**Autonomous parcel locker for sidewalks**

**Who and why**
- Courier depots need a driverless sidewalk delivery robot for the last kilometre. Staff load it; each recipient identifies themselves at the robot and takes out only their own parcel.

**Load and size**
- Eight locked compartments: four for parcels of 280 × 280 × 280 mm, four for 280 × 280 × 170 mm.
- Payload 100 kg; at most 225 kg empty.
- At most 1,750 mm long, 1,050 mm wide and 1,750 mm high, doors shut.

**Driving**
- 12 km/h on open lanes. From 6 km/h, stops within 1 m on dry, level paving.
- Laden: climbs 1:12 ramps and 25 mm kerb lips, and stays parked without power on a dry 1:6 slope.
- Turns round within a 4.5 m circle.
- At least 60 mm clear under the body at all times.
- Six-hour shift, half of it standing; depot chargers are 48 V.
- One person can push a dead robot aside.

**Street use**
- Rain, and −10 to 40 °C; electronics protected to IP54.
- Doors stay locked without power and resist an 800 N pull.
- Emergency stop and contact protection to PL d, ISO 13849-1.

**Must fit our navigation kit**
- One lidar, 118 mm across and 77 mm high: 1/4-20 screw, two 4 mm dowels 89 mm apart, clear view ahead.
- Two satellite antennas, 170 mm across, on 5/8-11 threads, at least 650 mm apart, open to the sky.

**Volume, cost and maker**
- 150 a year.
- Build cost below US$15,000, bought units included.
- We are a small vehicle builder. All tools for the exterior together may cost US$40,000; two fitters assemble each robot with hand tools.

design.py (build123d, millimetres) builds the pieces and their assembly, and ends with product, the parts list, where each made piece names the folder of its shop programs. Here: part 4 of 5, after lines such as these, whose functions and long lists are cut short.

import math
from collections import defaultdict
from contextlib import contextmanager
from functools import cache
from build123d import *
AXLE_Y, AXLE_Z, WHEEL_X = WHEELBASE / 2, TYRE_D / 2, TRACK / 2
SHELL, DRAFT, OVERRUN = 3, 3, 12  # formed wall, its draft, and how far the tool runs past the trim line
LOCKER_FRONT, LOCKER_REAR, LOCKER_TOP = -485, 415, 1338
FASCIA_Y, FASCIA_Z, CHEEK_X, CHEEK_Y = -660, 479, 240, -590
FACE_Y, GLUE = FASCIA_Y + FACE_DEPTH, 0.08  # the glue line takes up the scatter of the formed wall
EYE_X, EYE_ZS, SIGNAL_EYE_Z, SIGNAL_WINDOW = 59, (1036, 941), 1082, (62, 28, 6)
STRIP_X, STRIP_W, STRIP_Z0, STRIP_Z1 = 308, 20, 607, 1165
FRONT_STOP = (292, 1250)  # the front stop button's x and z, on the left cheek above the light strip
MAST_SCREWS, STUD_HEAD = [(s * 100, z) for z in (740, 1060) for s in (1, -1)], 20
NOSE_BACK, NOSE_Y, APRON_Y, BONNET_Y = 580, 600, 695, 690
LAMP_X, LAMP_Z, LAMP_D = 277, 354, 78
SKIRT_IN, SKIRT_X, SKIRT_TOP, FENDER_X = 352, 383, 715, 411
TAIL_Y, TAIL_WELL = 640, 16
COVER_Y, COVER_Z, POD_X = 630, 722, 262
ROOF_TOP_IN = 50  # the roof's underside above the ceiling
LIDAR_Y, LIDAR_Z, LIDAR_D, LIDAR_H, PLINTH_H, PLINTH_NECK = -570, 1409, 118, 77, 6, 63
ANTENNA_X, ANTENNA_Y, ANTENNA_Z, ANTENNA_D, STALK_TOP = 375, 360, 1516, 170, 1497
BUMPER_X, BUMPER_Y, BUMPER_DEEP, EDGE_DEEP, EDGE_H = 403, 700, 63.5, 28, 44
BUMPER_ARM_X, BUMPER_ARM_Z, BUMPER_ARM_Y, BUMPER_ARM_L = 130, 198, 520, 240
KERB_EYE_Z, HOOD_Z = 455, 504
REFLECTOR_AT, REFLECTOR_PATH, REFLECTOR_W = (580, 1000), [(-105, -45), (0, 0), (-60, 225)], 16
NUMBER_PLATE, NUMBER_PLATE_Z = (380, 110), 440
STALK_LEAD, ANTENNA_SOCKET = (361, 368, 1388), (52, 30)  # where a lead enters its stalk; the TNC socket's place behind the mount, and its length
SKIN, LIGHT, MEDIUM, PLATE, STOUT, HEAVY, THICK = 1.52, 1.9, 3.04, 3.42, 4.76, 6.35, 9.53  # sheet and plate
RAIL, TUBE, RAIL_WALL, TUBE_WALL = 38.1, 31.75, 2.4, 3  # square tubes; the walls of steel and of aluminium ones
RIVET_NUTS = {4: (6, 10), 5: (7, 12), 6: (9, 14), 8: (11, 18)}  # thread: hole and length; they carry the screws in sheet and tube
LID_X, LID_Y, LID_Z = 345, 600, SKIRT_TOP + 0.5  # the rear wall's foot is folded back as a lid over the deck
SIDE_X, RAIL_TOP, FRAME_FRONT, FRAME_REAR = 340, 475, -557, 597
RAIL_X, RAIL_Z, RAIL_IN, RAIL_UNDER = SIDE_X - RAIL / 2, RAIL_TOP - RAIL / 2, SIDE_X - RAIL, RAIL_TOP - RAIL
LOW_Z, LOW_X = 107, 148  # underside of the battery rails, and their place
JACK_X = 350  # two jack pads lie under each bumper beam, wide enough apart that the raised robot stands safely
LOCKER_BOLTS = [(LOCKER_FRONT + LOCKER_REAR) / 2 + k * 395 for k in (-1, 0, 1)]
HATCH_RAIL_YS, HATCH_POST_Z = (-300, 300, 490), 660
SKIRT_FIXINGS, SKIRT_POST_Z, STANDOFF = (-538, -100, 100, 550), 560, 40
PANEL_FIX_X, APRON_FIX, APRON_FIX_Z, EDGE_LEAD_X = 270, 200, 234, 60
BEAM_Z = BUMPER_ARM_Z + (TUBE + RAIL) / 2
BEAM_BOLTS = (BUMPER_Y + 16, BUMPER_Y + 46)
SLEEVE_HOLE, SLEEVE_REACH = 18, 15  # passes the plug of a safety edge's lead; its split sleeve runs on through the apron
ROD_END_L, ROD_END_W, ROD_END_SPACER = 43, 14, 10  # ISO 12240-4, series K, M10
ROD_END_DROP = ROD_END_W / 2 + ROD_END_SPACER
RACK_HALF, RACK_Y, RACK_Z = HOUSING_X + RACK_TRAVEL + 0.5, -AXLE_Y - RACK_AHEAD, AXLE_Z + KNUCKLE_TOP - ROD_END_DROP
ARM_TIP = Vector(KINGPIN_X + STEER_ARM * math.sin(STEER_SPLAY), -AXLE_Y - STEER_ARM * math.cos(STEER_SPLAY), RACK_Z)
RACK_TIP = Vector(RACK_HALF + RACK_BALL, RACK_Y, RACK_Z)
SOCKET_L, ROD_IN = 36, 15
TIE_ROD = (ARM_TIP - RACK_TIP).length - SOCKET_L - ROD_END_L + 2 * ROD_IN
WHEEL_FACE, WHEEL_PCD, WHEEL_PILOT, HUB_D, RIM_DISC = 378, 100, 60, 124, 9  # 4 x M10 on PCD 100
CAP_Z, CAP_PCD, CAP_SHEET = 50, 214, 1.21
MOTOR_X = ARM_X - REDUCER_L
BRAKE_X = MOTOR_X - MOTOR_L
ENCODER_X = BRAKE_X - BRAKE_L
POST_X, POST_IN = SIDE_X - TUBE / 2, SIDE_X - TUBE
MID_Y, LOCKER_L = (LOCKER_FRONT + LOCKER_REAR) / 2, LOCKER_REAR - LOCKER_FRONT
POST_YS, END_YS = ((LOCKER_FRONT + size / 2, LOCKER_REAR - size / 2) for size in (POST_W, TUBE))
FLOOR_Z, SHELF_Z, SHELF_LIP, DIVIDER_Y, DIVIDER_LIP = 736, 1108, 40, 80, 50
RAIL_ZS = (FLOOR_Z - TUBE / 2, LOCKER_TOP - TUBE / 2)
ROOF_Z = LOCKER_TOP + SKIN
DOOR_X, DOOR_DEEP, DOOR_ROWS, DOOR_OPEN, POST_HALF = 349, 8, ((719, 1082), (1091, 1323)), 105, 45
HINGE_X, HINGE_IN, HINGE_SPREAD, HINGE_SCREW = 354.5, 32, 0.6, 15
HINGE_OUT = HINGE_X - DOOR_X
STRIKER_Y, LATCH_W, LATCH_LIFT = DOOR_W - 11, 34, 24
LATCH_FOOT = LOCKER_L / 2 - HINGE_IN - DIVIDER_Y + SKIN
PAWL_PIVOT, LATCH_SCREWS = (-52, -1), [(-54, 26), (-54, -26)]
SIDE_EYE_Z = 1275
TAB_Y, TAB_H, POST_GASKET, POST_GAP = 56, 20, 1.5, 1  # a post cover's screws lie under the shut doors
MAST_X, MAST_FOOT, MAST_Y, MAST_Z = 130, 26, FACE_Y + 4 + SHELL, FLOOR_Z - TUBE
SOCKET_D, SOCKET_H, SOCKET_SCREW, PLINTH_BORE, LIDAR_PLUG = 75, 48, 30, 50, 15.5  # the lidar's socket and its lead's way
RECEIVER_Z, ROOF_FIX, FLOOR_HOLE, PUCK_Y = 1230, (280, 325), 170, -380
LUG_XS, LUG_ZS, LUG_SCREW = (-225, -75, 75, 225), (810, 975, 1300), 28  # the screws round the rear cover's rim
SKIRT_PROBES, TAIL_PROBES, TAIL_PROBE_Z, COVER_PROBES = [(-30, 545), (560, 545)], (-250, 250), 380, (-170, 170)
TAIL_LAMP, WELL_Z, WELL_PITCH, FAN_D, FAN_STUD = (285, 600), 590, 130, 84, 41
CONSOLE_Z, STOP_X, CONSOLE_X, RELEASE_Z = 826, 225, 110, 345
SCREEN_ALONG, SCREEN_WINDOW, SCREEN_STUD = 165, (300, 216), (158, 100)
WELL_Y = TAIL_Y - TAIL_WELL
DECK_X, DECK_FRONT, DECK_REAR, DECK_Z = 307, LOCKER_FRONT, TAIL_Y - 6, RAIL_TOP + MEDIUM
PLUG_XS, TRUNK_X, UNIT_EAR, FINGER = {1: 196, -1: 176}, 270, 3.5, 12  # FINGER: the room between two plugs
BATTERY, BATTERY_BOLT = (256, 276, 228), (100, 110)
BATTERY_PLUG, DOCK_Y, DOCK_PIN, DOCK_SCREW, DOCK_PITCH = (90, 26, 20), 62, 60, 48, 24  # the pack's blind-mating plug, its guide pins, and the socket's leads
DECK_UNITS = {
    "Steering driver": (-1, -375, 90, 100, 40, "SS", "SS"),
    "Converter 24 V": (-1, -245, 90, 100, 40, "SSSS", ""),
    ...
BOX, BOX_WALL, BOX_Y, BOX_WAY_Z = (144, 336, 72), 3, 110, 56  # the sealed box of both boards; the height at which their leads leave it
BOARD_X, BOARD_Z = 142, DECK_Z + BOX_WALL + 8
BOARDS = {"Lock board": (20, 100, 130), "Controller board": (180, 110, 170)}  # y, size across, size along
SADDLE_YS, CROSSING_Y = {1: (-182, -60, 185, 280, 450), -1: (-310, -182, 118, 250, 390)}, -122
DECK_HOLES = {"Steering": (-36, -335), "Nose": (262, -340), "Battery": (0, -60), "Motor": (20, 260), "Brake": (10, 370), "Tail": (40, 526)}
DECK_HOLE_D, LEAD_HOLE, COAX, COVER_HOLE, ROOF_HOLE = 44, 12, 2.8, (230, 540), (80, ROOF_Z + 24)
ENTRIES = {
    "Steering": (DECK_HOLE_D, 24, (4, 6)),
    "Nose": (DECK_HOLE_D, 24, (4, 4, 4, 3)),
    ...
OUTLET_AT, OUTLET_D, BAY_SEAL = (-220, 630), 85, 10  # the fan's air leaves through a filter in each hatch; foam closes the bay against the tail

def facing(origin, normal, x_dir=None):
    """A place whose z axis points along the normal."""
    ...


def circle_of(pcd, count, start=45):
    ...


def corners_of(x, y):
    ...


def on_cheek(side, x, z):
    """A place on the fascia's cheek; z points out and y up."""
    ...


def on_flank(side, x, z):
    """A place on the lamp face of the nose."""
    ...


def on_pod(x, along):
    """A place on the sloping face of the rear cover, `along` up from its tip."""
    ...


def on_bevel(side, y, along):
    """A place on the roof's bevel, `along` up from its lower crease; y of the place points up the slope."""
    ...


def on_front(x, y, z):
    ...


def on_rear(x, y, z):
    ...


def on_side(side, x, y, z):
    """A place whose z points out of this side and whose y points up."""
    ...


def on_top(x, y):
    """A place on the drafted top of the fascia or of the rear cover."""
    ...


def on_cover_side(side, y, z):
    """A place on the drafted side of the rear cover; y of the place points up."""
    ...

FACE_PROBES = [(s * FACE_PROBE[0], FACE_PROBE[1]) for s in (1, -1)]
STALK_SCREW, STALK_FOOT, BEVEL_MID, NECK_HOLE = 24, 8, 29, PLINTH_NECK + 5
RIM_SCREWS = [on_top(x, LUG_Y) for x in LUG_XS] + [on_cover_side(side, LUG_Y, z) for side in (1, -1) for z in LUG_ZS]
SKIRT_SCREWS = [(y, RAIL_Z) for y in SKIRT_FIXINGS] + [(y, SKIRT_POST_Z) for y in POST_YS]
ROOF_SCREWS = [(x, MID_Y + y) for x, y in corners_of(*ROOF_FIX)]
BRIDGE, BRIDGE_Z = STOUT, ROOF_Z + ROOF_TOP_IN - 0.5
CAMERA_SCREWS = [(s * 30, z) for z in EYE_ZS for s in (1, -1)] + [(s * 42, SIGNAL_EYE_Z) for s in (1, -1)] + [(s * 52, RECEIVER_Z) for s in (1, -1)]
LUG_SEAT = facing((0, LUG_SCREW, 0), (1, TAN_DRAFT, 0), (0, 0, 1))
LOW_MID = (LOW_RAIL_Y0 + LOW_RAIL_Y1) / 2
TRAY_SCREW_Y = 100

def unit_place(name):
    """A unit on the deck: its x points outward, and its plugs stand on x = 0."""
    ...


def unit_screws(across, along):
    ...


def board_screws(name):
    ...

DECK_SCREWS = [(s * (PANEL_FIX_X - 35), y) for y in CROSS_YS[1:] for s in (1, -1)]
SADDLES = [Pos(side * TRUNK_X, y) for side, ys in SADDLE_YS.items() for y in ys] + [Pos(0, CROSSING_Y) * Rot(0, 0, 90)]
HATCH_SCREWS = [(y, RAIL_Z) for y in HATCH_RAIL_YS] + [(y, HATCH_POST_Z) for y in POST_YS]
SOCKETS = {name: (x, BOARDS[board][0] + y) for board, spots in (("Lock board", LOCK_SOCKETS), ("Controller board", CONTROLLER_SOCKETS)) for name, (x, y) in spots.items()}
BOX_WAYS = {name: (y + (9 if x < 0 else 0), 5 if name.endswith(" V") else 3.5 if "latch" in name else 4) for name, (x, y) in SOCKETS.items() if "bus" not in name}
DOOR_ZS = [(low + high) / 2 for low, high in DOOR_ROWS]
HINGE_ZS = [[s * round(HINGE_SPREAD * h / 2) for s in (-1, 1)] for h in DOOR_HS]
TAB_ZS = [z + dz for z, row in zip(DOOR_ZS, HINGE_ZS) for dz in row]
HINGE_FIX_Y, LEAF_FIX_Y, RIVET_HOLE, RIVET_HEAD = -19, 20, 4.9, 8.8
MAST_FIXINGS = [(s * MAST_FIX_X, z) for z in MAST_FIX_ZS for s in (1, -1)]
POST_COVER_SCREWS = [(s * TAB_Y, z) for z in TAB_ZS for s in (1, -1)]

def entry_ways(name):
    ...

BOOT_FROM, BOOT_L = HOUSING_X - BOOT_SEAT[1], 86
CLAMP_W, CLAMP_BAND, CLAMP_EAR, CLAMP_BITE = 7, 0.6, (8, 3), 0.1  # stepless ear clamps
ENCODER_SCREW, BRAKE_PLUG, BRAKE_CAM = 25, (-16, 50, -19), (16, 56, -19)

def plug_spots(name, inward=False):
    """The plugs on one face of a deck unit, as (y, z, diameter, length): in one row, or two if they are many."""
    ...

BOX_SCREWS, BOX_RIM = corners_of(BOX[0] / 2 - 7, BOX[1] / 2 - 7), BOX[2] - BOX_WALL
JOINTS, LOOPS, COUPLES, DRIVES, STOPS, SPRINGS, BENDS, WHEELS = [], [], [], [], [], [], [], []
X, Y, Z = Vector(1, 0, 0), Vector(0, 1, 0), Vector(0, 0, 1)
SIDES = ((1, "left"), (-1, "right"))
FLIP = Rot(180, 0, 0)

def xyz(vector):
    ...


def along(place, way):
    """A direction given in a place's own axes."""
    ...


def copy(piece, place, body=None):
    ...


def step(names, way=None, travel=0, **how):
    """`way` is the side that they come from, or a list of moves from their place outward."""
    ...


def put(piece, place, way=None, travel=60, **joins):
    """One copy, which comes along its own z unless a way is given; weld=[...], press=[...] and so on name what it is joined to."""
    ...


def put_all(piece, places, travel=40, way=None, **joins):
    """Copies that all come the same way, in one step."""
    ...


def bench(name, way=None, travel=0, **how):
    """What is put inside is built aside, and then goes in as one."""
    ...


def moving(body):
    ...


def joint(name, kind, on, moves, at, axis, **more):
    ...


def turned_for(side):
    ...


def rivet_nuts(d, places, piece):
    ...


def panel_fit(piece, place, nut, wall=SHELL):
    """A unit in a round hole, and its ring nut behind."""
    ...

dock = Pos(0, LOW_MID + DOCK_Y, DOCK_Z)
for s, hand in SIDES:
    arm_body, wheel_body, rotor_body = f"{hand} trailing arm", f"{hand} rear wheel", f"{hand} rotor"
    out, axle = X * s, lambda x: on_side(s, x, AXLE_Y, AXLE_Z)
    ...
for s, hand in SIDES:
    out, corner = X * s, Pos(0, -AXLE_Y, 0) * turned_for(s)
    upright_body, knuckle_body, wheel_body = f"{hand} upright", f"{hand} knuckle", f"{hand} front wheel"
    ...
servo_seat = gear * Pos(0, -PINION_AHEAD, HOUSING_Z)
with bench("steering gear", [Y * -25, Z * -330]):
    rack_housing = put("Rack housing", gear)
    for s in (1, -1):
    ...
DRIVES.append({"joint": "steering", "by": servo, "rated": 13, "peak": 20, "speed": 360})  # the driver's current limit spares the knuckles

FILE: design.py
for s, hand in SIDES:
    inner, outer = (Vector(s * tip.X, tip.Y, tip.Z) for tip in (RACK_TIP, ARM_TIP))
    way, rod_body = (outer - inner).normalized(), f"{hand} tie rod"
    with moving(rod_body), bench(rod_body, X * s, 120):
        rod = put("Tie rod", facing(inner + way * (SOCKET_L - ROD_IN + TIE_ROD / 2), way, Z))
        nut = put("Thin nut M10", facing(inner + way * SOCKET_L, way, Z), -way)
        ball = step([copy("Inner ball socket", facing(inner, way, Z)), copy("Inner ball stud", on_side(s, RACK_HALF, RACK_Y, RACK_Z), "rack")], -way, 30)
        cuff = on_side(s, BOOT_FROM, RACK_Y, RACK_Z)
        with moving("chassis"):
            boot = put("Rack bellows", cuff, way, 220, press=[rack_housing])
            put("Wide ear clamp", cuff * Pos(0, 0, 1), -X * s, 30, clamp=[boot])
        clip = put("Narrow ear clamp", cuff * Pos(0, 0, BOOT_L - CLAMP_W), way, 130, clamp=[ball[0]])  # both are pinched once the toe is set
        put("Thin nut M10", facing(outer - way * ROD_END_L, -way, Z), way)
        step([copy("Rod end", facing(outer, -way, Z)), copy("Rod end ball", Pos(outer), f"{hand} knuckle")], way, 30)
        with moving(f"{hand} knuckle"):
            put("Cone spacer", Pos(outer + Z * ROD_END_W / 2))
    BENDS.extend([boot, other] for other in (rod, nut, ball[0], clip))
    with moving(f"{hand} knuckle"):
        put("Cap screw M10x60", Pos(outer + Z * (ROD_END_DROP + THICK)), travel=65)
        put("Cone spacer", Pos(outer - Z * ROD_END_W / 2) * FLIP, travel=30)
        put("Lock nut M10", Pos(outer - Z * ROD_END_DROP) * FLIP, travel=20)
    joint(rod_body, "ball", "rack", rod_body, inner, way)
    LOOPS.append({"between": [rod_body, f"{hand} knuckle"], "at": xyz(outer), "axis": [0, 0, 1], "type": "ball"})

# The equipment deck; with a skirt and its hatch off, each unit is reached from the side.
deck = put("Deck", Pos(0, 0, RAIL_TOP))
put_all("Button screw M5x12", [Pos(x, y, DECK_Z) for x, y in DECK_SCREWS])
for name, (x, y) in DECK_HOLES.items():
    put(f"{name} entry", Pos(x, y, RAIL_TOP), snap=[deck])
put_all("Cable saddle", [Pos(0, 0, DECK_Z) * at for at in SADDLES], snap=[deck])
put("Tail seal", Pos(0, 0, DECK_Z), glue=[deck])
for name, sizes in DECK_UNITS.items():
    rivet_nuts(4, [unit_place(name) * Pos(x, y) for x, y in unit_screws(*sizes[2:4])], deck)
    put(name, unit_place(name), travel=100)
    put_all("Button screw M4x10", [unit_place(name) * Pos(x, y, UNIT_EAR) for x, y in unit_screws(*sizes[2:4])], 100)
box_seat = Pos(BOARD_X, BOX_Y, DECK_Z)
put("Board box", box_seat, travel=100)
for name, (y, _, _) in BOARDS.items():
    seat = Pos(BOARD_X, y, BOARD_Z)
    put_all("Standoff M3x8", [seat * Pos(u, v, -8) for u, v in board_screws(name)], 90)
    put(name, seat, travel=80)
    put_all("Button screw M3x6", [seat * Pos(u, v, 1.6) for u, v in board_screws(name)], 80)
put("Box strip", box_seat)
put("Box lid", box_seat * Pos(0, 0, BOX_RIM))
put_all("Button screw M4x10", [box_seat * Pos(x, y, BOX[2]) for x, y in BOX_SCREWS])

# The locker is TIG welded, its sheets by stitches, then powder coated.
# Paste seals the seams between the stitches and both gutters, and levels the corners under the door seals; it is not drawn
roof_entry = on_front(ROOF_HOLE[0], LOCKER_FRONT, ROOF_HOLE[1])
with bench("locker", Z, 300):
    with bench("locker carcass"):
        ends = [put("End rail", Pos(0, END_YS[0], RAIL_ZS[0]))]
        posts = {(s, 0): put("Post A" if s > 0 else "Post B", Pos(s * POST_X, POST_YS[0], 0) * turned_for(s), X * s, weld=ends[:1]) for s in (1, -1)}
        low_rails = {s: put("Long rail", Pos(s * POST_X, MID_Y, RAIL_ZS[0]) * turned_for(s), Y, weld=[posts[s, 0]]) for s in (1, -1)}
        posts |= {(s, 1): put("Post B" if s > 0 else "Post A", Pos(s * POST_X, POST_YS[1], 0) * turned_for(s), Y, weld=[low_rails[s]]) for s in (1, -1)}
        ends.append(put("End rail", Pos(0, END_YS[1], RAIL_ZS[0]) * turned_for(-1), Y, weld=[posts[1, 1], posts[-1, 1]]))
        sills = {s: put("Sill", Pos(s * POST_X, MID_Y, RAIL_TOP + TUBE / 2) * turned_for(s), -Z, weld=[posts[s, 0], posts[s, 1]]) for s in (1, -1)}
        floor = put("Locker floor", Pos(0, MID_Y, FLOOR_Z), travel=620, weld=[*ends, *low_rails.values()])
        dividers, spines = [], []
        for bay, (way, y) in enumerate(((1, LOCKER_FRONT), (-1, LOCKER_REAR))):
            dividers.append(put("Divider", Pos(0, MID_Y - way * DIVIDER_Y, 0) * turned_for(way), weld=[floor]))
            low_spine = put("Lower spine", on_side(way, 0, y, FLOOR_Z + SKIN), Z, weld=[floor, dividers[-1]])
            shelf = put("Shelf", Pos(0, y, SHELF_Z) * turned_for(way), travel=280, weld=[dividers[-1], low_spine])
            spines.append(put("Upper spine", on_side(way, 0, y, SHELF_Z), Z, weld=[shelf, dividers[-1]]))
        tops = [put("End rail", Pos(0, y, RAIL_ZS[1]) * turned_for(way), weld=[posts[1, bay], posts[-1, bay]]) for bay, (way, y) in enumerate(zip((1, -1), END_YS))]
        tops += [put("Long rail", Pos(s * POST_X, MID_Y, RAIL_ZS[1]) * turned_for(s) * FLIP, Z, weld=[posts[s, 0], posts[s, 1]]) for s in (1, -1)]
        ceiling = put("Ceiling", Pos(0, MID_Y, LOCKER_TOP), weld=tops + dividers)
        front_wall = put("Front wall", on_front(0, LOCKER_FRONT, 0), weld=[posts[1, 0], posts[-1, 0], tops[0], ends[0], ceiling])
        rear_wall = put("Rear wall", on_rear(0, LOCKER_REAR, 0), weld=[posts[1, 1], posts[-1, 1], tops[1], ends[1], ceiling])
        lugs = []
        for screw in RIM_SCREWS:
            normal = along(screw, Z)
            outward = Vector(normal.X, 0, normal.Z).normalized()
            foot = screw.position - outward * (SHELL / normal.dot(outward)) - Y * LUG_SCREW
            place = facing(foot, outward.cross(Y), outward)
            lugs.append((put("Cover lug", place, Y, weld=[rear_wall]), place * LUG_SEAT))
    for lug, seat in lugs:
        rivet_nuts(5, [seat], lug)
    put_all("Sealed rivet nut M5", [Pos(x, y, ROOF_Z) for x, y in ROOF_SCREWS], 20, crimp=[ceiling])
    for s in (1, -1):
        for way, divider in zip((-1, 1), dividers):
            rivet_nuts(4, [on_side(s, SIDE_X, MID_Y + way * TAB_Y, z) for z in TAB_ZS], divider)
    put("Fascia gasket", on_front(0, LOCKER_FRONT - SKIN, 0), glue=[front_wall])
    put("Cover gasket", on_rear(0, LOCKER_REAR + SKIN, 0), glue=[rear_wall])
    for (s, bay), corner_post in posts.items():
        rivet_nuts(5, [on_side(s, SIDE_X, POST_YS[bay], z) for z in (SKIRT_POST_Z, HATCH_POST_Z)], corner_post)
    for s, sill in sills.items():
        rivet_nuts(8, [Pos(s * RAIL_X, y, RAIL_TOP) * FLIP for y in LOCKER_BOLTS], sill)
    put_all("Floor entry", [Pos(s * FLOOR_HOLE, MID_Y, FLOOR_Z) for s in (1, -1)], snap=[floor])
    put("Cover entry", Pos(*COVER_HOLE, LID_Z), snap=[rear_wall])
    put("Roof entry", roof_entry, snap=[front_wall])
put_all("Cap screw M8x20", [Pos(s * RAIL_X, y, RAIL_TOP - RAIL_WALL) * FLIP for s in (1, -1) for y in LOCKER_BOLTS], 70)

# The face is one module, held by four screws inside the front compartments; its fascia then comes off four nuts.
with bench("face", -Y, 200):
    with bench("mast"):
        mast = put("Mast", Pos(0, MAST_Y, 0))
        lidar_shelf = put("Lidar shelf", Pos(0, LIDAR_Y, LOCKER_TOP), weld=[mast])
        put("Lidar socket", Pos(0, LIDAR_Y, LOCKER_TOP), weld=[lidar_shelf])
        rivet_nuts(5, [on_rear(x, LOCKER_FRONT - SKIN, z) for x, z in MAST_FIXINGS], mast)
        for piece, z in (("Stereo camera", EYE_ZS[0]), ("Stereo camera", EYE_ZS[1]), ("Signal camera", SIGNAL_EYE_Z), ("Receiver", RECEIVER_Z)):
            put(piece, on_front(0, MAST_Y + LIGHT, z), Y, 200)
        put_all("Button screw M4x8", [on_front(x, MAST_Y, z) for x, z in CAMERA_SCREWS])
    with bench("fascia", -Y, 200):
        fascia = put("Fascia", Pos())
        put("Light strip", Pos(), Y, 200, glue=[fascia])
        put("Light strip", Pos(0, 0, STRIP_Z0 + STRIP_Z1) * Rot(0, 180, 0), Y, 200, glue=[fascia])
        put_all("Bonding stud", [on_front(x, FACE_Y + 4 - GLUE / 4, z) for x, z in MAST_SCREWS], glue=[fascia])
        face_frame = put("Face frame", on_front(0, FACE_Y - GLUE, 0), glue=[fascia])
        face_panel = put("Face panel", on_front(0, FACE_Y - GLUE, 0), glue=[fascia])
        for piece, z in zip(("White bezel", "Black bezel"), EYE_ZS):
            put_all(piece, [on_front(s * EYE_X, FACE_Y - GLUE - SHELL, z) for s in (1, -1)], glue=[face_panel])
        put("Camera hood", on_front(0, FACE_Y - GLUE - SHELL, HOOD_Z), glue=[face_panel])
        put("Neck grommet", on_top(0, LIDAR_Y) * Pos(0, 0, -SHELL), snap=[fascia])
        put_all("Face probe", [on_front(x, FASCIA_Y - GLUE, z) for x, z in FACE_PROBES], snap=[face_frame])
        panel_fit("Stop button", on_cheek(1, *FRONT_STOP), "Ring nut M22")
    put_all("Lock nut M4", [on_rear(x, MAST_Y + LIGHT, z) for x, z in MAST_SCREWS], 160)
    lidar_seat = Pos(0, LIDAR_Y, LIDAR_Z)
    with bench("lidar", Z, 90):
        plinth = put("Lidar plinth", lidar_seat)
        put_all("Dowel 4x10", [lidar_seat * Pos(0, y, -PLINTH_H) for y in (44.5, -44.5)], press=[plinth])
        step([copy("Lidar", lidar_seat), copy("Lidar window", lidar_seat * Pos(0, 0, 3))], Z, 20)
        put("Lidar screw", lidar_seat * Pos(0, 0, -PLINTH_H) * FLIP, travel=90)
    put("Cap screw M6x12", on_rear(0, LIDAR_Y + SOCKET_D / 2, LOCKER_TOP + SOCKET_SCREW), travel=80)
for x, z in MAST_FIXINGS:
    put("Button screw M5x12", on_rear(x, LOCKER_FRONT, z), [Y * 100, X * math.copysign(300, x)])

# Latches, post covers and doors. With the doors shut, no screw of theirs can be reached: the hinges are riveted on.
LATCH_PLUGS = []
for s, hand in SIDES:
    doors = []
    for way, end, y in ((1, "front", LOCKER_FRONT + HINGE_IN), (-1, "rear", LOCKER_REAR - HINGE_IN)):
        for row, level in enumerate(("lower", "upper")):
            hinge, name = Location(Plane((s * HINGE_X, y, DOOR_ZS[row]), x_dir=X * s, z_dir=Z * s * way)), f"{hand} {end} {level}"
            seat = hinge * Pos(0, LATCH_FOOT)
            latch = step([copy("Latch", seat), copy("Latch pawl", hinge * Pos(0, STRIKER_Y), f"{name} pawl")], [Y * way * 62, X * s * 130])
            put_all("Button screw M4x8", [seat * on_front(x, -SKIN, z) for x, z in LATCH_SCREWS], 20)
            LATCH_PLUGS.append((seat * Pos(-97, LATCH_W / 2)).position)
            doors.append((name, row, level, hinge, latch, posts[s, int(way < 0)]))
    outside = SIDE_X + POST_GAP + MEDIUM
    with bench(f"{hand} post cover", X * s, 60):
        cover = put("Post cover", on_side(s, SIDE_X + POST_GAP, MID_Y, 0))
        put("Post gasket", on_side(s, SIDE_X + POST_GAP - POST_GASKET, MID_Y, 0), -X * s, glue=[cover])
        panel_fit("Round camera", on_side(s, outside, MID_Y, SIDE_EYE_Z), "Ring nut M22", MEDIUM)
    put_all("Button screw M4x12", [on_side(s, outside, MID_Y + y, z) for y, z in POST_COVER_SCREWS])
    for name, row, level, hinge, latch, corner_post in doors:
        pawl_at, blocks = hinge * Pos(0, STRIKER_Y), []
        with moving(f"{name} door"), bench(f"{name} door", X * s, 60, aside={latch[1]: xyz(along(hinge, Z) * 8)}):
            skin = put(f"{level.title()} door", hinge)
            put(f"{level.title()} liner", hinge * Rot(0, 180, 0), -X * s, weld=[skin])
            striker = put("Striker", pawl_at, -X * s, weld=[skin])
            put(f"{level.title()} seal", hinge, -X * s, glue=[skin])
            for z in HINGE_ZS[row]:
                halves = step([copy("Hinge block", hinge * Pos(0, 0, z), "chassis"), copy("Hinge leaf", hinge * Pos(0, 0, z))], X * s, 30)
                blocks.append(halves[0])
            put_all("Button screw M4x6", [hinge * on_side(-1, HINGE_OUT + SKIN, LEAF_FIX_Y, z + k * HINGE_SCREW) for z in HINGE_ZS[row] for k in (1, -1)])
        for z, block in zip(HINGE_ZS[row], blocks):
            put_all("Blind rivet", [hinge * on_side(1, 0, HINGE_FIX_Y, z + k * HINGE_SCREW) for k in (1, -1)], crimp=[block, corner_post])
        joint(f"{name} latch", "hinge", "chassis", f"{name} pawl", (pawl_at * Pos(PAWL_PIVOT[0], 0, PAWL_PIVOT[1])).position, along(hinge, -Y), range=[0, LATCH_LIFT])
        joint(f"{name} door", "hinge", "chassis", f"{name} door", hinge.position, along(hinge, -Z), range=[0, DOOR_OPEN], after={f"{name} latch": LATCH_LIFT}, holds_by=[latch[1], striker])
        STOPS.append({"joint": f"{name} door", "at": DOOR_OPEN, "between": halves[::-1]})
        DRIVES.append({"joint": f"{name} latch", "by": latch, "rated": 0.2, "peak": 0.4, "speed": 240})

# Roof
put("Link antenna", Pos(0, PUCK_Y, ROOF_Z), glue=[ceiling])
put_all("Standoff M5x50", [Pos(x, y, ROOF_Z) for x, y in ROOF_SCREWS])
with bench("roof", Z, 100):
    put("Roof", Pos())
    with bench("antenna bridge", -Z, 60):
        bridge = put("Antenna bridge", Pos())
        for s, hand in SIDES:
            put("Bridge grommet", on_bevel(s, ANTENNA_Y - 8, BEVEL_MID) * Pos(0, 0, -SHELL - BRIDGE), snap=[bridge])
    for s, hand in SIDES:
        seats = [on_bevel(s, ANTENNA_Y - 8, BEVEL_MID) * Pos(u, 0) for u in (-STALK_SCREW, STALK_SCREW)]
        with bench(f"{hand} stalk", Z, 60):
            stem = put(f"{hand.title()} stalk", Pos())
            put_all("Insert M4", [at * FLIP for at in seats], press=[stem])
            put("Antenna stud", Pos(s * ANTENNA_X, ANTENNA_Y, STALK_TOP), glue=[stem])
            put("Lead bung", on_side(s, *STALK_LEAD) * Pos(0, 0, -4), press=[stem])
        put_all("Button screw M4x14", [at * Pos(0, 0, -SHELL - BRIDGE) * FLIP for at in seats])
        put("Antenna", Pos(s * ANTENNA_X, ANTENNA_Y, ANTENNA_Z))
put_all("Panel screw", [Pos(x, y, ROOF_Z + ROOF_TOP_IN + SHELL) for x, y in ROOF_SCREWS])

# Rear cover
screen_seat = on_pod(0, SCREEN_ALONG)
with bench("rear cover", Y, 240):
    cover = put("Rear cover", Pos())
    put("Visor", Pos(0, COVER_Y, 0), Y, glue=[cover])
    for s in (1, -1):
        flank = on_cover_side(s, *REFLECTOR_AT) * Pos(0, 0, SHELL / 2 + GLUE / 2)
        put("Reflector", flank * Rot(0, 90 - 90 * s, 0), X * s, glue=[cover])
    put_all("Probe", [on_rear(x, COVER_Y, CONSOLE_Z) for x in COVER_PROBES], snap=[cover])
    put("Screen", screen_seat)
    put_all("Lock nut M4", [screen_seat * Pos(x, y, -SHELL) * FLIP for x, y in corners_of(*SCREEN_STUD)])
    for piece, x, nut in (("Stop button", STOP_X, 22), ("Stop button", -STOP_X, 22), ("Round camera", 0, 22), ("Scanner", CONSOLE_X, 40), ("Speaker", -CONSOLE_X, 40)):
        panel_fit(piece, on_rear(x, COVER_Y, CONSOLE_Z), f"Ring nut M{nut}")
for lug, seat in lugs:
    put("Button screw M5x10", seat * Pos(0, 0, SHELL), travel=20)

# Wheels
for s, hand in SIDES:
    for end, y in (("front", -AXLE_Y), ("rear", AXLE_Y)):
        centre = on_side(s, WHEEL_X, y, AXLE_Z)
        with moving(f"{hand} {end} wheel"):
            wheel = step([copy("Tyre", centre), copy("Rim", centre)], X * s, 120)
            put_all("Wheel bolt", [centre * Pos(u, v, WHEEL_FACE - WHEEL_X + RIM_DISC) for u, v in circle_of(WHEEL_PCD, 4)])
            put("Hub cap", centre)
            put_all("Button screw M4x10", [centre * Pos(u, v, CAP_Z + CAP_SHEET) for u, v in circle_of(CAP_PCD, 3, 90)])
        WHEELS.append([f"{hand} {end} wheel", wheel[0]])

# Hatches, nose, tail, skirts and bumpers
for s, hand in SIDES:
    put_all("Standoff M5x40", [on_side(s, SIDE_X, y, z) for y, z in SKIRT_SCREWS])
    hatch_seat = on_side(1, s * (SIDE_X + SKIN / 2) - SKIN / 2, 0, 0)
    with bench(f"{hand} hatch", X * s, 60):
        hatch = put("Hatch", hatch_seat)
        put_all("Hatch entry", [hatch_seat * Pos(y, z) for y, z in SKIRT_PROBES], snap=[hatch])
        put("Outlet filter", on_side(s, SIDE_X + SKIN, *OUTLET_AT), snap=[hatch])
        put("Hatch seal", on_side(s, SIDE_X + SKIN, NOSE_BACK - 2.5, (RAIL_TOP + SKIRT_TOP - 1) / 2), glue=[hatch])
    put_all("Button screw M5x10", [on_side(s, SIDE_X + SKIN, y, z) for y, z in HATCH_SCREWS])
put_all("Standoff M5x40", [on_front(s * PANEL_FIX_X, FRAME_FRONT, RAIL_Z) for s in (1, -1)])
with bench("nose", -Y, 200):
    put("Nose", Pos())
    for s in (1, -1):
        panel_fit("Head lamp", on_flank(s, LAMP_X, LAMP_Z), "Ring nut M40")
    panel_fit("Kerb camera", on_front(0, -NOSE_Y, KERB_EYE_Z), "Ring nut M12")
put_all("Button screw M5x10", [on_front(s * x, -y, z) for s in (1, -1) for x, y, z in ((PANEL_FIX_X, NOSE_Y, RAIL_Z), (APRON_FIX, APRON_Y, APRON_FIX_Z))])
put_all("Standoff M5x40", [on_rear(s * PANEL_FIX_X, FRAME_REAR, RAIL_Z) for s in (1, -1)])
with bench("tail", Y, 200):
    tail = put("Tail", Pos())
    for s in (1, -1):
        panel_fit("Tail lamp", on_rear(s * TAIL_LAMP[0], TAIL_Y, TAIL_LAMP[1]), "Ring nut M40")
    panel_fit("Main switch", on_rear(-WELL_PITCH, WELL_Y, WELL_Z), "Ring nut M22")
    panel_fit("Charge socket", on_rear(0, WELL_Y, WELL_Z), "Ring nut M40")
    panel_fit("Brake release", on_rear(0, TAIL_Y, RELEASE_Z), "Ring nut M22")
    put("Number plate", on_rear(0, TAIL_Y, NUMBER_PLATE_Z), glue=[tail])
    put("Fan", on_rear(WELL_PITCH, WELL_Y, WELL_Z))
    put_all("Lock nut M4", [on_rear(WELL_PITCH, WELL_Y, WELL_Z) * Pos(x, y, -SHELL) * FLIP for x, y in corners_of(FAN_STUD, FAN_STUD)[::2]])
    put_all("Probe", [on_rear(x, TAIL_Y, TAIL_PROBE_Z) for x in TAIL_PROBES], snap=[tail])
put_all("Button screw M5x10", [on_rear(s * x, y, z) for s in (1, -1) for x, y, z in ((PANEL_FIX_X, TAIL_Y, RAIL_Z), (APRON_FIX, APRON_Y, APRON_FIX_Z))])
for s, hand in SIDES:
    skirt = put(f"{hand.title()} skirt", Pos(), X * s, 80)
    put_all("Panel screw", [on_side(s, SKIRT_X, y, z) for y, z in SKIRT_SCREWS])
    put_all("Probe", [on_side(s, SKIRT_X, y, z) for y, z in SKIRT_PROBES], snap=[skirt])
for way, end in ((-1, "front"), (1, "rear")):
    seat = Pos(0, way * BUMPER_Y, BEAM_Z) * turned_for(way)
    with bench(f"{end} bumper", Y * way, 100):
        beam = put("Bumper beam", seat)
        for s in (1, -1):
            put("Jack pad", seat * Pos(s * JACK_X, BUMPER_DEEP / 2, -RAIL / 2), -Z, weld=[beam])
        for s in (1, -1):
            put("End cap", seat * on_side(s, BUMPER_X - 4, BUMPER_DEEP / 2, 0), press=[beam])
        rivet_nuts(6, [Pos(s * BUMPER_ARM_X, way * y, BEAM_Z - RAIL / 2) * FLIP for s in (1, -1) for y in BEAM_BOLTS], beam)
        put("Lead sleeve", seat * on_rear(-EDGE_LEAD_X, -SLEEVE_REACH, 0), travel=90, press=[beam])
        put("Safety edge", seat * Pos(0, BUMPER_DEEP), Y * way, glue=[beam])
    put_all("Cap screw M6x12", [Pos(s * BUMPER_ARM_X, way * y, BUMPER_ARM_Z + TUBE / 2 - RAIL_WALL) * FLIP for s in (1, -1) for y in BEAM_BOLTS], 50)

# The battery goes in last, from below, with the robot raised on its four jack pads; it plugs itself in as it rises between its rails.
battery_seat = Pos(0, LOW_MID, LOW_Z)
tray = battery_seat * FLIP
with bench("battery", -Z, 260):
    put("Battery", battery_seat)
    put("Undertray", tray)
    put_all("Button screw M6x12", [tray * Pos(x, y, MEDIUM) for x, y in corners_of(*BATTERY_BOLT)])
put_all("Button screw M6x12", [tray * Pos(x, y, MEDIUM) for x, y in corners_of(LOW_X, TRAY_SCREW_Y)])


# ---------------------------------------------------------------- wiring
# Two trunks run in saddles along the deck, power on the right and signals on the left. An "end" is the way from a plug to its trunk.
CABLES, BEND = [], 3.4  # bend radius in diameters
RUBBER, ORANGE, GREY = "black rubber", "#e8641a rubber", "#8a8d92 rubber"
LANES = {side: iter([(side * (TRUNK_X - 23 + pitch * i), DECK_Z + 9 + pitch * k) for k in range(int(80 / pitch)) for i in range(int(47 / pitch) + 1)]) for side, pitch in ((1, 6.5), (-1, 9))}
CROSSINGS = iter([(CROSSING_Y + 7 * i, DECK_Z + z) for z in (64, 72, 80) for i in range(-3, 4)])


def cable(d, corners, finish=RUBBER, lead=()):
    """A cable on the chassis, rounded at its corners; `lead` holds the points before them."""
    points = [Vector(c) for c in corners]
    ways = [(b - a).normalized() for a, b in zip(points, points[1:])]
    through = [*lead, ["chassis", xyz(points[0]), xyz(ways[0])]]
    for point, before, after in zip(points[1:], ways, ways[1:]):
        reach = BEND * d * math.tan(math.radians(before.get_angle(after)) / 2)
        if reach > 0.3:
            through += [["chassis", xyz(point - before * reach), xyz(before)], ["chassis", xyz(point + after * reach), xyz(after)]]
    CABLES.append({"d": d, "finish": finish, "through": [*through, ["chassis", xyz(points[-1]), xyz(ways[-1])]]})


def in_trunk(side, start, stop):
    """The corners along one trunk, between two places (y, z); z = None stays in the lane."""
    x, z = next(LANES[side])
    ramp = math.copysign(65, stop[0] - start[0])
    lane = [(y + way * ramp, z) for (y, high), way in ((start, 1), (stop, -1)) if high and abs(high - z) > 6 and abs(stop[0] - start[0]) > 180]
    return [(x, y, high or z) for y, high in (start, *lane, stop)]


def link(d, start, stop, finish=RUBBER):
    """A cable between two ends; if it must, it crosses the deck through the middle saddle."""
    (side, first, gate), (other, last, far_gate) = start, stop
    cross = next(CROSSINGS) if side != other else None
    middle = in_trunk(side, gate, cross) + in_trunk(other, cross, far_gate) if cross else in_trunk(side, gate, far_gate)
    cable(d, [*first, *middle, *last[::-1]], finish)


def end(side, *corners, gate=None):
    last = Vector(corners[-1])
    return side, corners, gate or (last.Y, last.Z)


def plug_tip(name, number, inward=False):
    y, z, _, length = plug_spots(name, inward)[number]
    return (unit_place(name) * Pos(-DECK_UNITS[name][2] - length if inward else length, y, z)).position


def plug(name, number):
    return end(DECK_UNITS[name][0], plug_tip(name, number))


def socket_at(name):
    x, y = SOCKETS[name]
    return Vector(BOARD_X + x, y, BOARD_Z + 1.6)


def socket(name):
    """Up from a board, and out through the box's strip."""
    at, y, z = socket_at(name), BOX_WAYS[name][0], DECK_Z + BOX_WAY_Z
    return end(1, at, (at.X, at.Y, z), *([(BOARD_X + 30, y, z)] if y != at.Y else []))


def behind(place, boss, free=30):
    """The back of a panel unit, and the first corner of its lead."""
    return [(place * Pos(0, 0, -depth)).position for depth in (boss, boss + free)]


def in_entry(name, number, centre=None):
    return Vector(centre or DECK_HOLES[name]) + Vector(entry_ways(name)[number])


def from_nose(number, *corners):
    """Under the front cross tubes, and up through the deck into the trunk."""
    hole, under = in_entry("Nose", number), RAIL_UNDER - 10
    last = Vector(corners[-1])
    turn = [(last.X, last.Y, under), (hole.X - 8, last.Y, under)] if last.X < 200 else [(last.X, last.Y, under)]
    return end(1, *corners, *turn, hole + Z * under, hole + Z * (DECK_Z + 30), gate=(hole.Y + 70, None))


def from_tail(number, start):
    hole = in_entry("Tail", number)
    return end(1, start, (start.X, hole.Y, start.Z), hole + Z * start.Z, hole + Z * (DECK_Z + 78))


def from_cover(number, start, near=False):
    """Down through the lid; `near` is for a lead that ends right below it."""
    hole = in_entry("Cover", number, COVER_HOLE)
    turn = [(start.X, hole.Y, start.Z)] if abs(start.X - hole.X) > 40 else []
    return end(1, start, *turn, hole + Z * start.Z, hole + Z * (DECK_Z + 130), gate=(hole.Y, DECK_Z + 80) if near else (hole.Y - 80, None))


def from_mast(start, y):
    return end(1, start, *([(start.X, y, start.Z)] if y != start.Y else []), (start.X, y, MAST_Z - 70))


def from_battery(number, side, high):
    at, hole = (dock * Pos(DOCK_PITCH * (1 - number), 0, 12)).position, in_entry("Battery", number)
    return end(side, at, at + Z * 14, hole + Z * (RAIL_TOP - 16), hole + Z * (DECK_Z + high))


def from_well(x, z, boss, side=-1):
    return end(side, *behind(on_rear(x, WELL_Y, z), boss, 34))


# 48 V
link(9, from_battery(0, -1, 84), from_well(-WELL_PITCH, WELL_Z + 5, 40), ORANGE)
link(9, from_well(-WELL_PITCH, WELL_Z - 5, 40), plug("Fuse box", 4), ORANGE)
link(9, from_battery(1, -1, 72), plug("Fuse box", 0))
link(7, from_well(0, WELL_Z + 10, 36), plug("Fuse box", 6), ORANGE)
for number, unit, inlet, d in ((1, "Contactor unit", 0, 9), (2, "Contactor unit", 1, 9), (3, "Left driver", 0, 9), (5, "Right driver", 0, 9), (7, "Steering driver", 0, 6), (8, "Converter 24 V", 0, 6), (9, "Converter 12 V", 0, 5)):
    link(d, plug("Fuse box", number), plug(unit, inlet), ORANGE)

# 24 V, 12 V and the buses
link(5, plug("Converter 24 V", 1), socket("24 V"))
link(5, plug("Converter 24 V", 2), plug("Computer", 8))
link(4, plug("Converter 24 V", 3), plug("Safety controller", 0))
link(5, plug("Converter 12 V", 1), socket("12 V"))
link(4, plug("Converter 12 V", 2), plug("Router", 2))
link(4, plug("Contactor unit", 2), plug("Safety controller", 1))
link(4, plug("Fuse box", 10), socket("charge relay"))
link(4, from_well(0, WELL_Z - 10, 36, 1), socket("charge pilot"), GREY)
link(4, plug("Safety controller", 2), socket("safety"), GREY)
link(4, plug("Right driver", 1), plug("Safety controller", 3), GREY)
link(4, plug("Right driver", 2), plug("Left driver", 1), GREY)
link(4, plug("Left driver", 2), plug("Steering driver", 1), GREY)
link(4, from_battery(2, 1, 62), socket("battery"), GREY)
link(4, plug("Probe hub", 0), socket("probes"), GREY)
link(4, plug("Computer", 12), socket("computer"), GREY)
link(5, plug("Computer", 11), plug("Router", 0), GREY)
cable(4, [socket_at("bus"), socket_at("bus") + Z * 30, socket_at("lock bus") + Z * 30, socket_at("lock bus")], GREY)

# Motors, encoders, brakes and their Bowden cables: the Bowden cables hang in a bow, and each other lead in an S between the trailing arm and the chassis.
# It is held only at its plug and in the deck, and the S opens as the wheel drops.
S_FROM, MOTOR_S, ENCODER_S, BRAKE_S = 315, (355, 355, 0), (405, 405, 0), (350, 400, 55)  # heights of its two bends, and its bow to the rear
BOWDEN_BOW = 90  # to the side
release = Vector(0, TAIL_Y - 40, RELEASE_Z)
for s, hand in SIDES:
    driver, left = f"{hand.title()} driver", s > 0
    rising = lambda x, spot: [[f"{hand} trailing arm", xyz((on_side(s, x, AXLE_Y, AXLE_Z) * Pos(spot)).position + Z * rise), xyz(Z)] for rise in (0, 15)]
    for d, lead, (low, high, bow), hole, stop, finish in (
        (10, rising(MOTOR_X, (0, 58, -60)), MOTOR_S, in_entry("Motor", 3 if left else 1), plug_tip(driver, 0, True), ORANGE),
        (4, rising(ENCODER_X, (0, 33, -11)), ENCODER_S, in_entry("Motor", 0 if left else 2), plug_tip(driver, 1, True), GREY),
        (4, rising(BRAKE_X, BRAKE_PLUG), BRAKE_S, in_entry("Brake", 0 if left else 1), plug_tip("Safety controller", 0 if left else 1, True), RUBBER),
    ):
        foot = Vector(lead[0][1][:2])
        slack = [foot + Z * S_FROM, foot + Z * low, (foot + hole + Z * (low + high)) / 2 + Y * bow, hole + Z * high]
        cable(d, [*slack, hole + Z * (DECK_Z + 48), stop + X * math.copysign(22 + d / 2, -stop.X), stop], finish, lead)
    stop = release + Vector(s * 5, 0, -4)
    cable(5, [(s * BOWDEN_BOW, AXLE_Y + 120, stop.Z), stop - Y * 40, stop], lead=rising(BRAKE_X, BRAKE_CAM))
for number, (d, high, finish) in enumerate(((4, 152, GREY), (6, 105, ORANGE))):
    at, hole, stop = (servo_seat * Pos(-40, 0, high)).position, in_entry("Steering", number), plug_tip("Steering driver", number, True)
    cable(d, [at, at - X * 36, hole + Z * at.Z, hole + Z * (DECK_Z + 50), stop + X * 26, stop], finish)

# Stop buttons, safety edges, lamps and fan
for number, (s, hand) in enumerate(SIDES):
    link(4, from_cover(number, behind(on_rear(s * STOP_X, COVER_Y, CONSOLE_Z), 44)[0]), plug("Safety controller", 4 + number))
    link(4, from_nose(number, *behind(on_flank(s, LAMP_X, LAMP_Z), 24, 36)), socket(f"{hand} lamp"))
    link(4, end(s, *behind(on_cheek(s, STRIP_X, STRIP_Z0 + 15), 10), gate=(DECK_FRONT + 40, None)), socket(f"{hand} strip"))
    link(4, end(s, *behind(on_rear(s * TAIL_LAMP[0], TAIL_Y, TAIL_LAMP[1]), 24), gate=(FRAME_REAR - 90, None)), socket(f"{hand} tail"))
link(4, from_nose(2, (EDGE_LEAD_X, -BUMPER_Y - BUMPER_DEEP - 3, BEAM_Z), (EDGE_LEAD_X, -NOSE_BACK, BEAM_Z)), plug("Safety controller", 6))
link(4, from_tail(2, Vector(-EDGE_LEAD_X, BUMPER_Y + BUMPER_DEEP + 3, BEAM_Z)), plug("Safety controller", 7))
link(4, from_tail(0, release + Z * 5), socket("brake release"))
link(4, end(1, *behind(on_rear(WELL_PITCH, WELL_Y, WELL_Z), 32)), socket("fan"))

# Latches and side cameras come down inside the centre post.
for number, at in enumerate(LATCH_PLUGS):
    hole = in_entry("Floor", (3, 4, 2, 1)[number % 4], (math.copysign(FLOOR_HOLE, at.X), MID_Y))
    _, to_board, (y, z) = socket(f"latch {8 - number}")
    beside = BOARD_X + BOX[0] / 2 + 16
    cable(3.5, [at, (hole.X, at.Y, at.Z), hole + Z * (FLOOR_Z + 50), hole + Z * (FLOOR_Z - 50), (beside, y, DECK_Z + 150), (beside, y, z), *to_board[::-1]])

for number, (s, hand) in enumerate(SIDES):
    at, hole = behind(on_side(s, SIDE_X + MEDIUM, MID_Y, SIDE_EYE_Z), 30)[0], in_entry("Floor", 0, (s * FLOOR_HOLE, MID_Y))
    link(4, end(1, at, hole + Z * at.Z, hole + Z * (FLOOR_Z - 50), (hole.X, MID_Y - 50, DECK_Z + 105 + 8 * number)), plug("Computer", 9 + number), GREY)

# Cameras, console, lidar and antennas
for number, (x, z, deep) in enumerate(((-40, EYE_ZS[0], 34), (40, EYE_ZS[1], 34), (-15, SIGNAL_EYE_Z, 40), (25, RECEIVER_Z, 34))):
    link(4, from_mast(Vector(x, MAST_Y + LIGHT + deep, z), LIDAR_Y + 8 * number + 8), plug("Computer", number), GREY)
link(5, from_mast(Vector(LIDAR_PLUG, LIDAR_Y, LIDAR_Z - 16), LIDAR_Y), plug("Router", 1), GREY)
link(3, from_nose(3, *behind(on_front(0, -NOSE_Y, KERB_EYE_Z), 16, 13)), plug("Computer", 13), GREY)
for number, (place, boss) in enumerate(((on_rear(0, COVER_Y, CONSOLE_Z), 30), (on_rear(CONSOLE_X, COVER_Y, CONSOLE_Z), 40), (on_rear(-CONSOLE_X, COVER_Y, CONSOLE_Z), 26), (screen_seat * Pos(-100, -80), 38))):
    link(4, from_cover(2 + number, behind(place, boss)[0]), plug("Computer", 4 + number), GREY)
for number, (s, hand) in enumerate(SIDES):
    seat, gap = on_bevel(s, ANTENNA_Y - 8, BEVEL_MID), LOCKER_FRONT - 18
    (x, _, z), (link_x, _, link_z) = ((roof_entry * Pos(entry_ways("Roof")[k])).position for k in (number, 2 + number))
    start, boss = Vector(s * ANTENNA_X, ANTENNA_Y + ANTENNA_SOCKET[0], ANTENNA_Z + 6 - ANTENNA_SOCKET[1]), on_side(s, *STALK_LEAD)
    loop = [start, start - Z * 40, *[(boss * Pos(0, 0, depth)).position for depth in (28, -13)], *[(seat * Pos(0, 0, depth)).position for depth in (13, -16)]]
    stop = Vector(s * 20, MAST_Y + LIGHT + 20, RECEIVER_Z + 50)
    cable(COAX, [*loop, (x, ANTENNA_Y - 60, z), (x, gap, z), (x, gap, stop.Z + 30), stop + Z * 30, stop])
    puck = Vector(-s * 5, PUCK_Y - 39.5, ROOF_Z + 5)
    link(COAX, end(1, puck, puck - Y * 15, (link_x, LOCKER_FRONT + 25, link_z), (link_x, gap, link_z), (link_x, gap, MAST_Z - 70)), plug("Router", 3 + number))

# Ultrasonic probes
probes = [end(int(math.copysign(1, x)), *behind(on_front(x, FASCIA_Y, z), 26, 90)) for x, z in FACE_PROBES]
probes += [end(s, behind(on_side(s, SKIRT_X, y, z), 26)[0]) for y, z in SKIRT_PROBES for s in (1, -1)]
probes += [from_tail(1 + 2 * number, behind(on_rear(x, TAIL_Y, TAIL_PROBE_Z), 26)[0]) for number, x in enumerate(TAIL_PROBES)]
probes += [from_cover(6 + number, behind(on_rear(x, COVER_Y, CONSOLE_Z), 26)[0], near=True) for number, x in enumerate(COVER_PROBES)]
for number, probe in enumerate(probes):
    link(3, probe, plug("Probe hub", 1 + number))

# The charger's auxiliary 24 V, for the charge relay's coil
link(4, from_well(-10, WELL_Z, 36), plug("Fuse box", 11))

# The front stop button's lead comes down behind the cheek, and through the front wall's window.
stop_lead = behind(on_cheek(1, *FRONT_STOP), 44, 20)
link(4, end(1, *stop_lead, (stop_lead[1].X, stop_lead[1].Y, 600), gate=(DECK_FRONT + 40, None)), plug("Safety controller", 8))


# ---------------------------------------------------------------- materials and bought units
STEEL, ALLOY, BAR, SHEET, SECTION = "mild steel S235", "alloy steel 42CrMo4", "aluminium 6061-T6", "aluminium 5052-H32", "aluminium 6063-T6"
BLACK, RED, WHITE = "#16171a plastic", "#e2141e plastic", "#f2f2f4 plastic"
BLACK_COAT, WHITE_COAT, ZINC = "#18191c paint", "#f2f2f4 paint", "zinc steel"
WHEEL = "tubeless wheel 400x110 on a 10 inch rim, 4 holes on PCD 100"
# The springs sit at 122 mm with half the payload on board: 780 N in front and 880 N behind.
FRONT_DAMPER = "coil-over damper 190x48 with bump stop and sealed eyes, spring 60 N/mm, free length 135, with a helper spring"
REAR_DAMPER = "coil-over damper 190x30 with bump stop and sealed eyes, spring 110 N/mm, free length 130, with a helper spring"
SERVO = "servo gear motor 48 V 100 W, planetary gearbox 50:1, absolute encoder"
REDUCER = "planetary reducer 20:1, hollow output 25 mm, 160 N m"
MOTOR = "brushless motor 48 V 750 W, IP65, 2.4 N m rated at 3000 rpm, 6 N m peak, 4000 rpm at most, Hall sensors"
# The brakes hold the laden robot on a 1:5 slope, and give about as much as its rear tyres grip on dry paving.
BRAKE, ENCODER = "spring-applied brake 3.2 N m, IP65, with hand release, coil 24 V 12 W", "incremental encoder 1024 lines, IP65, 5 V"
ROD_END = "sealed rod end ISO 12240-4 K, M10 female"
DRIVER = "sealed brushless motor driver 48 V, 20 A rated, 50 A peak, CAN, with quick-stop and direction-inhibit inputs"
HINGE, LATCH = "spring hinge 48 mm with a fixed pin and a stop at 105 degrees", "solenoid hook latch 12 V 2 A, sprung shut, with a sensor, holds 1 kN"
LIDAR = "16-beam lidar, PoE 8 W, M12 socket"


def made(folder, material, finish):
    return {"folder": folder, "material": material, "finish": finish}


def male(d, pitch, z0, z1, at=(0, 0)):
    return {"male": True, "d": d, "pitch": pitch, "from": [*at, z0], "to": [*at, z1]}


def female(d, pitch, z0, z1, at=(0, 0)):
    return {**male(d, pitch, z0, z1, at), "male": False}


def bought(name, finish, grams, *threads, **more):
    return {"bought": name, "finish": finish, "grams": grams, **({"threads": list(threads)} if threads else {}), **more}


STANDARDS = {"Cap screw": "ISO4762", "Button screw": "ISO7380", "Lock nut": "ISO10511"}
PIECES = {
    "Fascia": made("fascia", "ASA", BLACK),
    "Rear cover": made("rear_cover", "ASA", BLACK),
    "Nose": made("nose", "ASA", RED),
    "Tail": made("tail", "ASA", RED),
    "Left skirt": made("left_skirt", "ASA", RED),
    "Right skirt": made("right_skirt", "ASA", RED),
    "Roof": made("roof", "ASA", WHITE),
    "Face frame": made("face_frame", "acrylic", WHITE),
    "Face panel": made("face_panel", "acrylic", BLACK),
    "Visor": made("visor", "acrylic", BLACK),
    "Reflector": made("reflector", "acrylic", RED),
    "Number plate": made("number_plate", SHEET, "#b9bcc0 paint"),
    "Camera hood": made("camera_hood", "PA12", BLACK_COAT),
    "White bezel": made("bezel", BAR, WHITE_COAT),
    "Black bezel": made("bezel", BAR, BLACK_COAT),
    "Left stalk": made("left_stalk", "PA12", WHITE_COAT),
    "Right stalk": made("right_stalk", "PA12", WHITE_COAT),
    "Antenna bridge": made("antenna_bridge", SHEET, "aluminium"),
    "Antenna stud": made("antenna_stud", BAR, "black anodised aluminium"),
    "Lidar plinth": made("plinth", BAR, "black anodised aluminium"),
    "Lidar socket": made("lidar_socket", BAR, "aluminium"),
    "Lidar shelf": made("lidar_shelf", SHEET, "aluminium"),
    "Mast": made("mast", SHEET, "aluminium"),
    "Cover lug": made("cover_lug", SHEET, WHITE_COAT),
    "Left side rail": made("left_side_rail", STEEL, BLACK_COAT),
    "Right side rail": made("right_side_rail", STEEL, BLACK_COAT),
    "Cross tube": made("cross_tube", STEEL, BLACK_COAT),
    "Bulkhead": made("bulkhead", STEEL, BLACK_COAT),
    "Bulkhead tie": made("bulkhead_tie", STEEL, BLACK_COAT),
    "Strut": made("strut", STEEL, BLACK_COAT),
    "Dock bar": made("dock_bar", STEEL, BLACK_COAT),
    "Jack pad": made("jack_pad", BAR, "#3a3c42 paint"),
    "Battery rail": made("battery_rail", STEEL, BLACK_COAT),
    "Low cross tube": made("low_cross_tube", STEEL, BLACK_COAT),
    "Hanger": made("hanger", STEEL, BLACK_COAT),
    "Damper clevis": made("clevis", STEEL, BLACK_COAT),
    "Bumper post": made("bumper_post", STEEL, BLACK_COAT),
    "Bumper arm": made("bumper_arm", STEEL, BLACK_COAT),
    "Apron plate": made("apron_plate", STEEL, BLACK_COAT),
    "Bumper beam": made("bumper_beam", SECTION, "#3a3c42 paint"),
    "Undertray": made("undertray", SHEET, BLACK_COAT),
    "Deck": made("deck", SHEET, "aluminium"),
    "Hatch": made("hatch", SHEET, BLACK_COAT),
    "Lock board": made("lock_board", "FR4", "green plastic"),
    "Controller board": made("controller_board", "FR4", "green plastic"),
    "Long sleeve": made("long_sleeve", STEEL, BLACK_COAT),
    "Short sleeve": made("short_sleeve", STEEL, BLACK_COAT),
    "Long inner sleeve": made("long_inner_sleeve", ALLOY, "blackened steel"),
    "Short inner sleeve": made("short_inner_sleeve", ALLOY, "blackened steel"),
    "Wishbone web": made("wishbone_web", STEEL, BLACK_COAT),
    "Damper spacer": made("damper_spacer", BAR, "aluminium"),
    "Upright cheek": made("cheek", STEEL, BLACK_COAT),
    "Upright web": made("upright_web", STEEL, BLACK_COAT),
    "Kingpin tube": made("kingpin_tube", STEEL, BLACK_COAT),
    "Trailing arm": made("trailing_arm", STEEL, BLACK_COAT),
    "Arm box": made("arm_box", STEEL, BLACK_COAT),
    "Knuckle": made("knuckle", STEEL, ZINC),
    "Steering arm": made("steering_arm", STEEL, ZINC),
    "Stub axle": made("stub_axle", "structural steel S355", ZINC),
    "Kingpin": made("kingpin", ALLOY, "blackened steel"),
    "Rack": made("rack", ALLOY, "blackened steel"),
    "Pinion": made("pinion", ALLOY, "blackened steel"),
    "Rack housing": made("rack_housing", BAR, "aluminium"),
    "Tie rod": made("tie_rod", "steel C45", ZINC),
    "Front hub": made("front_hub", BAR, "aluminium"),
    "Rear hub": made("rear_hub", "steel C45", ZINC),
    "Bearing housing": made("bearing_housing", BAR, "aluminium"),
    "Wheel shaft": made("wheel_shaft", ALLOY, "blackened steel"),
    "Front inner spacer": made("front_inner_spacer", "steel C45", "steel"),
    "Rear inner spacer": made("rear_inner_spacer", "steel C45", "steel"),
    "Rear outer spacer": made("rear_outer_spacer", BAR, "aluminium"),
    "Hub cap": made("hub_cap", SHEET, "#c8ccd2 paint"),
    "Sill": made("sill", SECTION, WHITE_COAT),
    "Post A": made("post_a", SECTION, WHITE_COAT),
    "Post B": made("post_b", SECTION, WHITE_COAT),
    "Long rail": made("long_rail", SECTION, WHITE_COAT),
    "End rail": made("end_rail", SECTION, WHITE_COAT),
    "Locker floor": made("floor", SHEET, WHITE_COAT),
    "Ceiling": made("ceiling", SHEET, WHITE_COAT),
    "Front wall": made("front_wall", SHEET, WHITE_COAT),
    "Rear wall": made("rear_wall", SHEET, WHITE_COAT),
    "Divider": made("divider", SHEET, WHITE_COAT),
    "Shelf": made("shelf", SHEET, WHITE_COAT),
    "Lower spine": made("lower_spine", SHEET, WHITE_COAT),
    "Upper spine": made("upper_spine", SHEET, WHITE_COAT),
    "Post cover": made("post_cover", SHEET, BLACK_COAT),
    "Lower door": made("lower_door", SHEET, BLACK_COAT),
    "Upper door": made("upper_door", SHEET, BLACK_COAT),
    "Lower liner": made("lower_liner", SHEET, BLACK_COAT),
    "Upper liner": made("upper_liner", SHEET, BLACK_COAT),
    "Lower seal": made("lower_seal", "foam", "black rubber"),
    "Upper seal": made("upper_seal", "foam", "black rubber"),
    "Fascia gasket": made("fascia_gasket", "foam", RUBBER),
    "Cover gasket": made("cover_gasket", "foam", RUBBER),
    "Post gasket": made("post_gasket", "foam", RUBBER),
    "Tail seal": made("tail_seal", "foam", RUBBER),
    "Hatch seal": made("hatch_seal", "foam", RUBBER),
    "Striker": made("striker", SHEET, BLACK_COAT),
    "Wheel bolt": {"bought": "ISO4017 M10x25"},
    "Bonding stud": bought("bonding stud M4x12, head 20 mm", "stainless steel", 4, male(4, 0.7, 0, -12)),
    "Panel screw": bought("shoulder panel screw M5x8, shoulder 7x3, head 16", "stainless steel", 5, male(5, 0.8, -SHELL, -SHELL - 8)),
    "Thin nut M10": {"bought": "ISO4035 M10"},
    "Ring nut M12": bought("panel nut M12x1", BLACK, 1, female(12, 1, 0, 4)),
    "Ring nut M22": bought("panel nut M22x1.5", BLACK, 2, female(22, 1.5, 0, 5)),
    "Ring nut M40": bought("panel nut M40x1.5", BLACK, 5, female(40, 1.5, 0, 6)),
    "Washer 16": {"bought": "ISO7089 M16"},
    "Hub washer": bought("hardened washer 17x40x4, 300 HV", ZINC, 32),
    "Washer 5": bought("large washer 5.3x20x1.2", ZINC, 3),
    "Dowel 4x10": {"bought": "ISO2338 4x10"},
    "Rivet nut M4": bought("blind rivet nut M4, knurled, flush head", ZINC, 1, female(4, 0.7, 0, -RIVET_NUTS[4][1])),
    "Rivet nut M5": bought("blind rivet nut M5, knurled, flush head", ZINC, 2, female(5, 0.8, 0, -RIVET_NUTS[5][1])),
    "Sealed rivet nut M5": bought("blind rivet nut M5, closed end, knurled, flush head", ZINC, 3, female(5, 0.8, 0, -RIVET_NUTS[5][1])),
    "Rivet nut M6": bought("blind rivet nut M6, knurled, flush head", ZINC, 4, female(6, 1, 0, -RIVET_NUTS[6][1])),
    "Rivet nut M8": bought("blind rivet nut M8, knurled, flush head", ZINC, 7, female(8, 1.25, 0, -RIVET_NUTS[8][1])),
    "Blind rivet": bought("structural blind rivet 4.8, countersunk, steel, black, grip 16 to 19", "blackened steel", 3),
    "Insert M4": {"bought": "INSERT M4x8"},
    "Lidar screw": bought("socket cap screw 1/4-20 x 1/2", "stainless steel", 6, male(6.35, 1.27, 0, -12.7)),
    "Standoff M3x8": bought("hexagon standoff M3x8, male-female", "brass", 1.5, male(3, 0.5, 0, -6), female(3, 0.5, 8, 2)),
    "Standoff M5x40": bought("hexagon standoff M5x40, 16 across flats, male-female", "aluminium", 24, male(5, 0.8, 0, -8), female(5, 0.8, STANDOFF, STANDOFF - 12)),
    "Standoff M5x50": bought("hexagon standoff M5x50, 16 across flats, male-female", "aluminium", 30, male(5, 0.8, 0, -8), female(5, 0.8, ROOF_TOP_IN, ROOF_TOP_IN - 12)),
    "Key 8x36": bought("parallel key DIN 6885 A 8x7x36", "steel", 15),
    "Key 8x40": bought("parallel key DIN 6885 A 8x7x40", "steel", 17),
    "Circlip 52": bought("circlip DIN 472 52x2", "blackened steel", 10, material="spring steel", flexible=True),
    # All wheel bearings are the sealed kind, 2RS.
    "Bearing 6204 inner": {"bought": "BEARING 6204"},
    "Bearing 6204 outer": {"bought": "BEARING 6204"},
    "Bearing 6205 inner": {"bought": "BEARING 6205"},
    "Bearing 6205 outer": {"bought": "BEARING 6205"},
    "Thrust bearing": bought("thrust ball bearing 51102, 15x28x9", "steel", 23),
    "Shaft seal": bought("radial lip seal 30x52x7 NBR", RUBBER, 18, material="rubber NBR"),
    "Seal sleeve": bought("hardened inner ring IR 25x30x17", "steel", 28),
    "Hub seal": bought("radial lip seal 28x47x7 NBR", RUBBER, 15, material="rubber NBR"),
    "Dust cap": bought("hub dust cap 47 mm", ZINC, 36),
    "O-ring": {"bought": "ORING 28x2.5"},
    "V-ring": bought("V-ring seal V-25A NBR", RUBBER, 2, material="rubber NBR"),
    "Pivot bush": bought("flanged sintered bronze bush ISO 2795 14x18x14", "bronze", 13, material="sintered bronze"),
    "Kingpin bush": bought("sintered bronze bush ISO 2795 15x21x16", "bronze", 19, material="sintered bronze"),
    "Rack bush": bought("sintered bronze bush 3/4 x 7/8 x 5/8 inch", "bronze", 11, material="sintered bronze"),
    "Rack bellows": bought("rack bellows 30 / 23 x 86, stroke 95", RUBBER, 22, material="rubber EPDM"),
    "Wide ear clamp": bought("stepless ear clamp 31.4 to 34.6 mm, a hose clip", "stainless steel", 4, material="stainless steel 304"),
    "Narrow ear clamp": bought("stepless ear clamp 23.9 to 27.1 mm, a hose clip", "stainless steel", 3, material="stainless steel 304"),
    **{f"{name} entry": bought(f"split cable entry {hole} mm, IP65, for cables of {', '.join(map(str, sizes))} mm", RUBBER, round(hole**2 / 140), material="rubber EPDM") for name, (hole, _, sizes) in ENTRIES.items()},
    "Lead sleeve": bought("split rubber cable sleeve 4 x 18 mm", RUBBER, 22, material="rubber EPDM"),
    "Bridge grommet": bought("split grommet 12 mm for 5 mm sheet", RUBBER, 1, material="rubber EPDM"),
    "Neck grommet": bought("grommet 68 mm for 3 mm sheet", RUBBER, 8, material="rubber EPDM"),
    "Lead bung": bought("split rubber bung 12 mm for a 2.8 mm lead", RUBBER, 1, material="rubber EPDM"),
    "Cable saddle": bought("push-in cable saddle 60x90", "white plastic", 7, material="PA6"),
    "End cap": bought("ribbed tube plug 2.5 x 1.5 inch", BLACK, 14, material="LDPE"),
    "Tyre": bought(WHEEL, "#202022 rubber", 2600, material="rubber NR"),
    "Rim": bought(WHEEL, "aluminium", 1700, *[female(4, 0.7, CAP_Z, CAP_Z - 12, at) for at in circle_of(CAP_PCD, 3, 90)], material="aluminium A356"),
    "Front damper body": bought(FRONT_DAMPER, BLACK_COAT, 320),
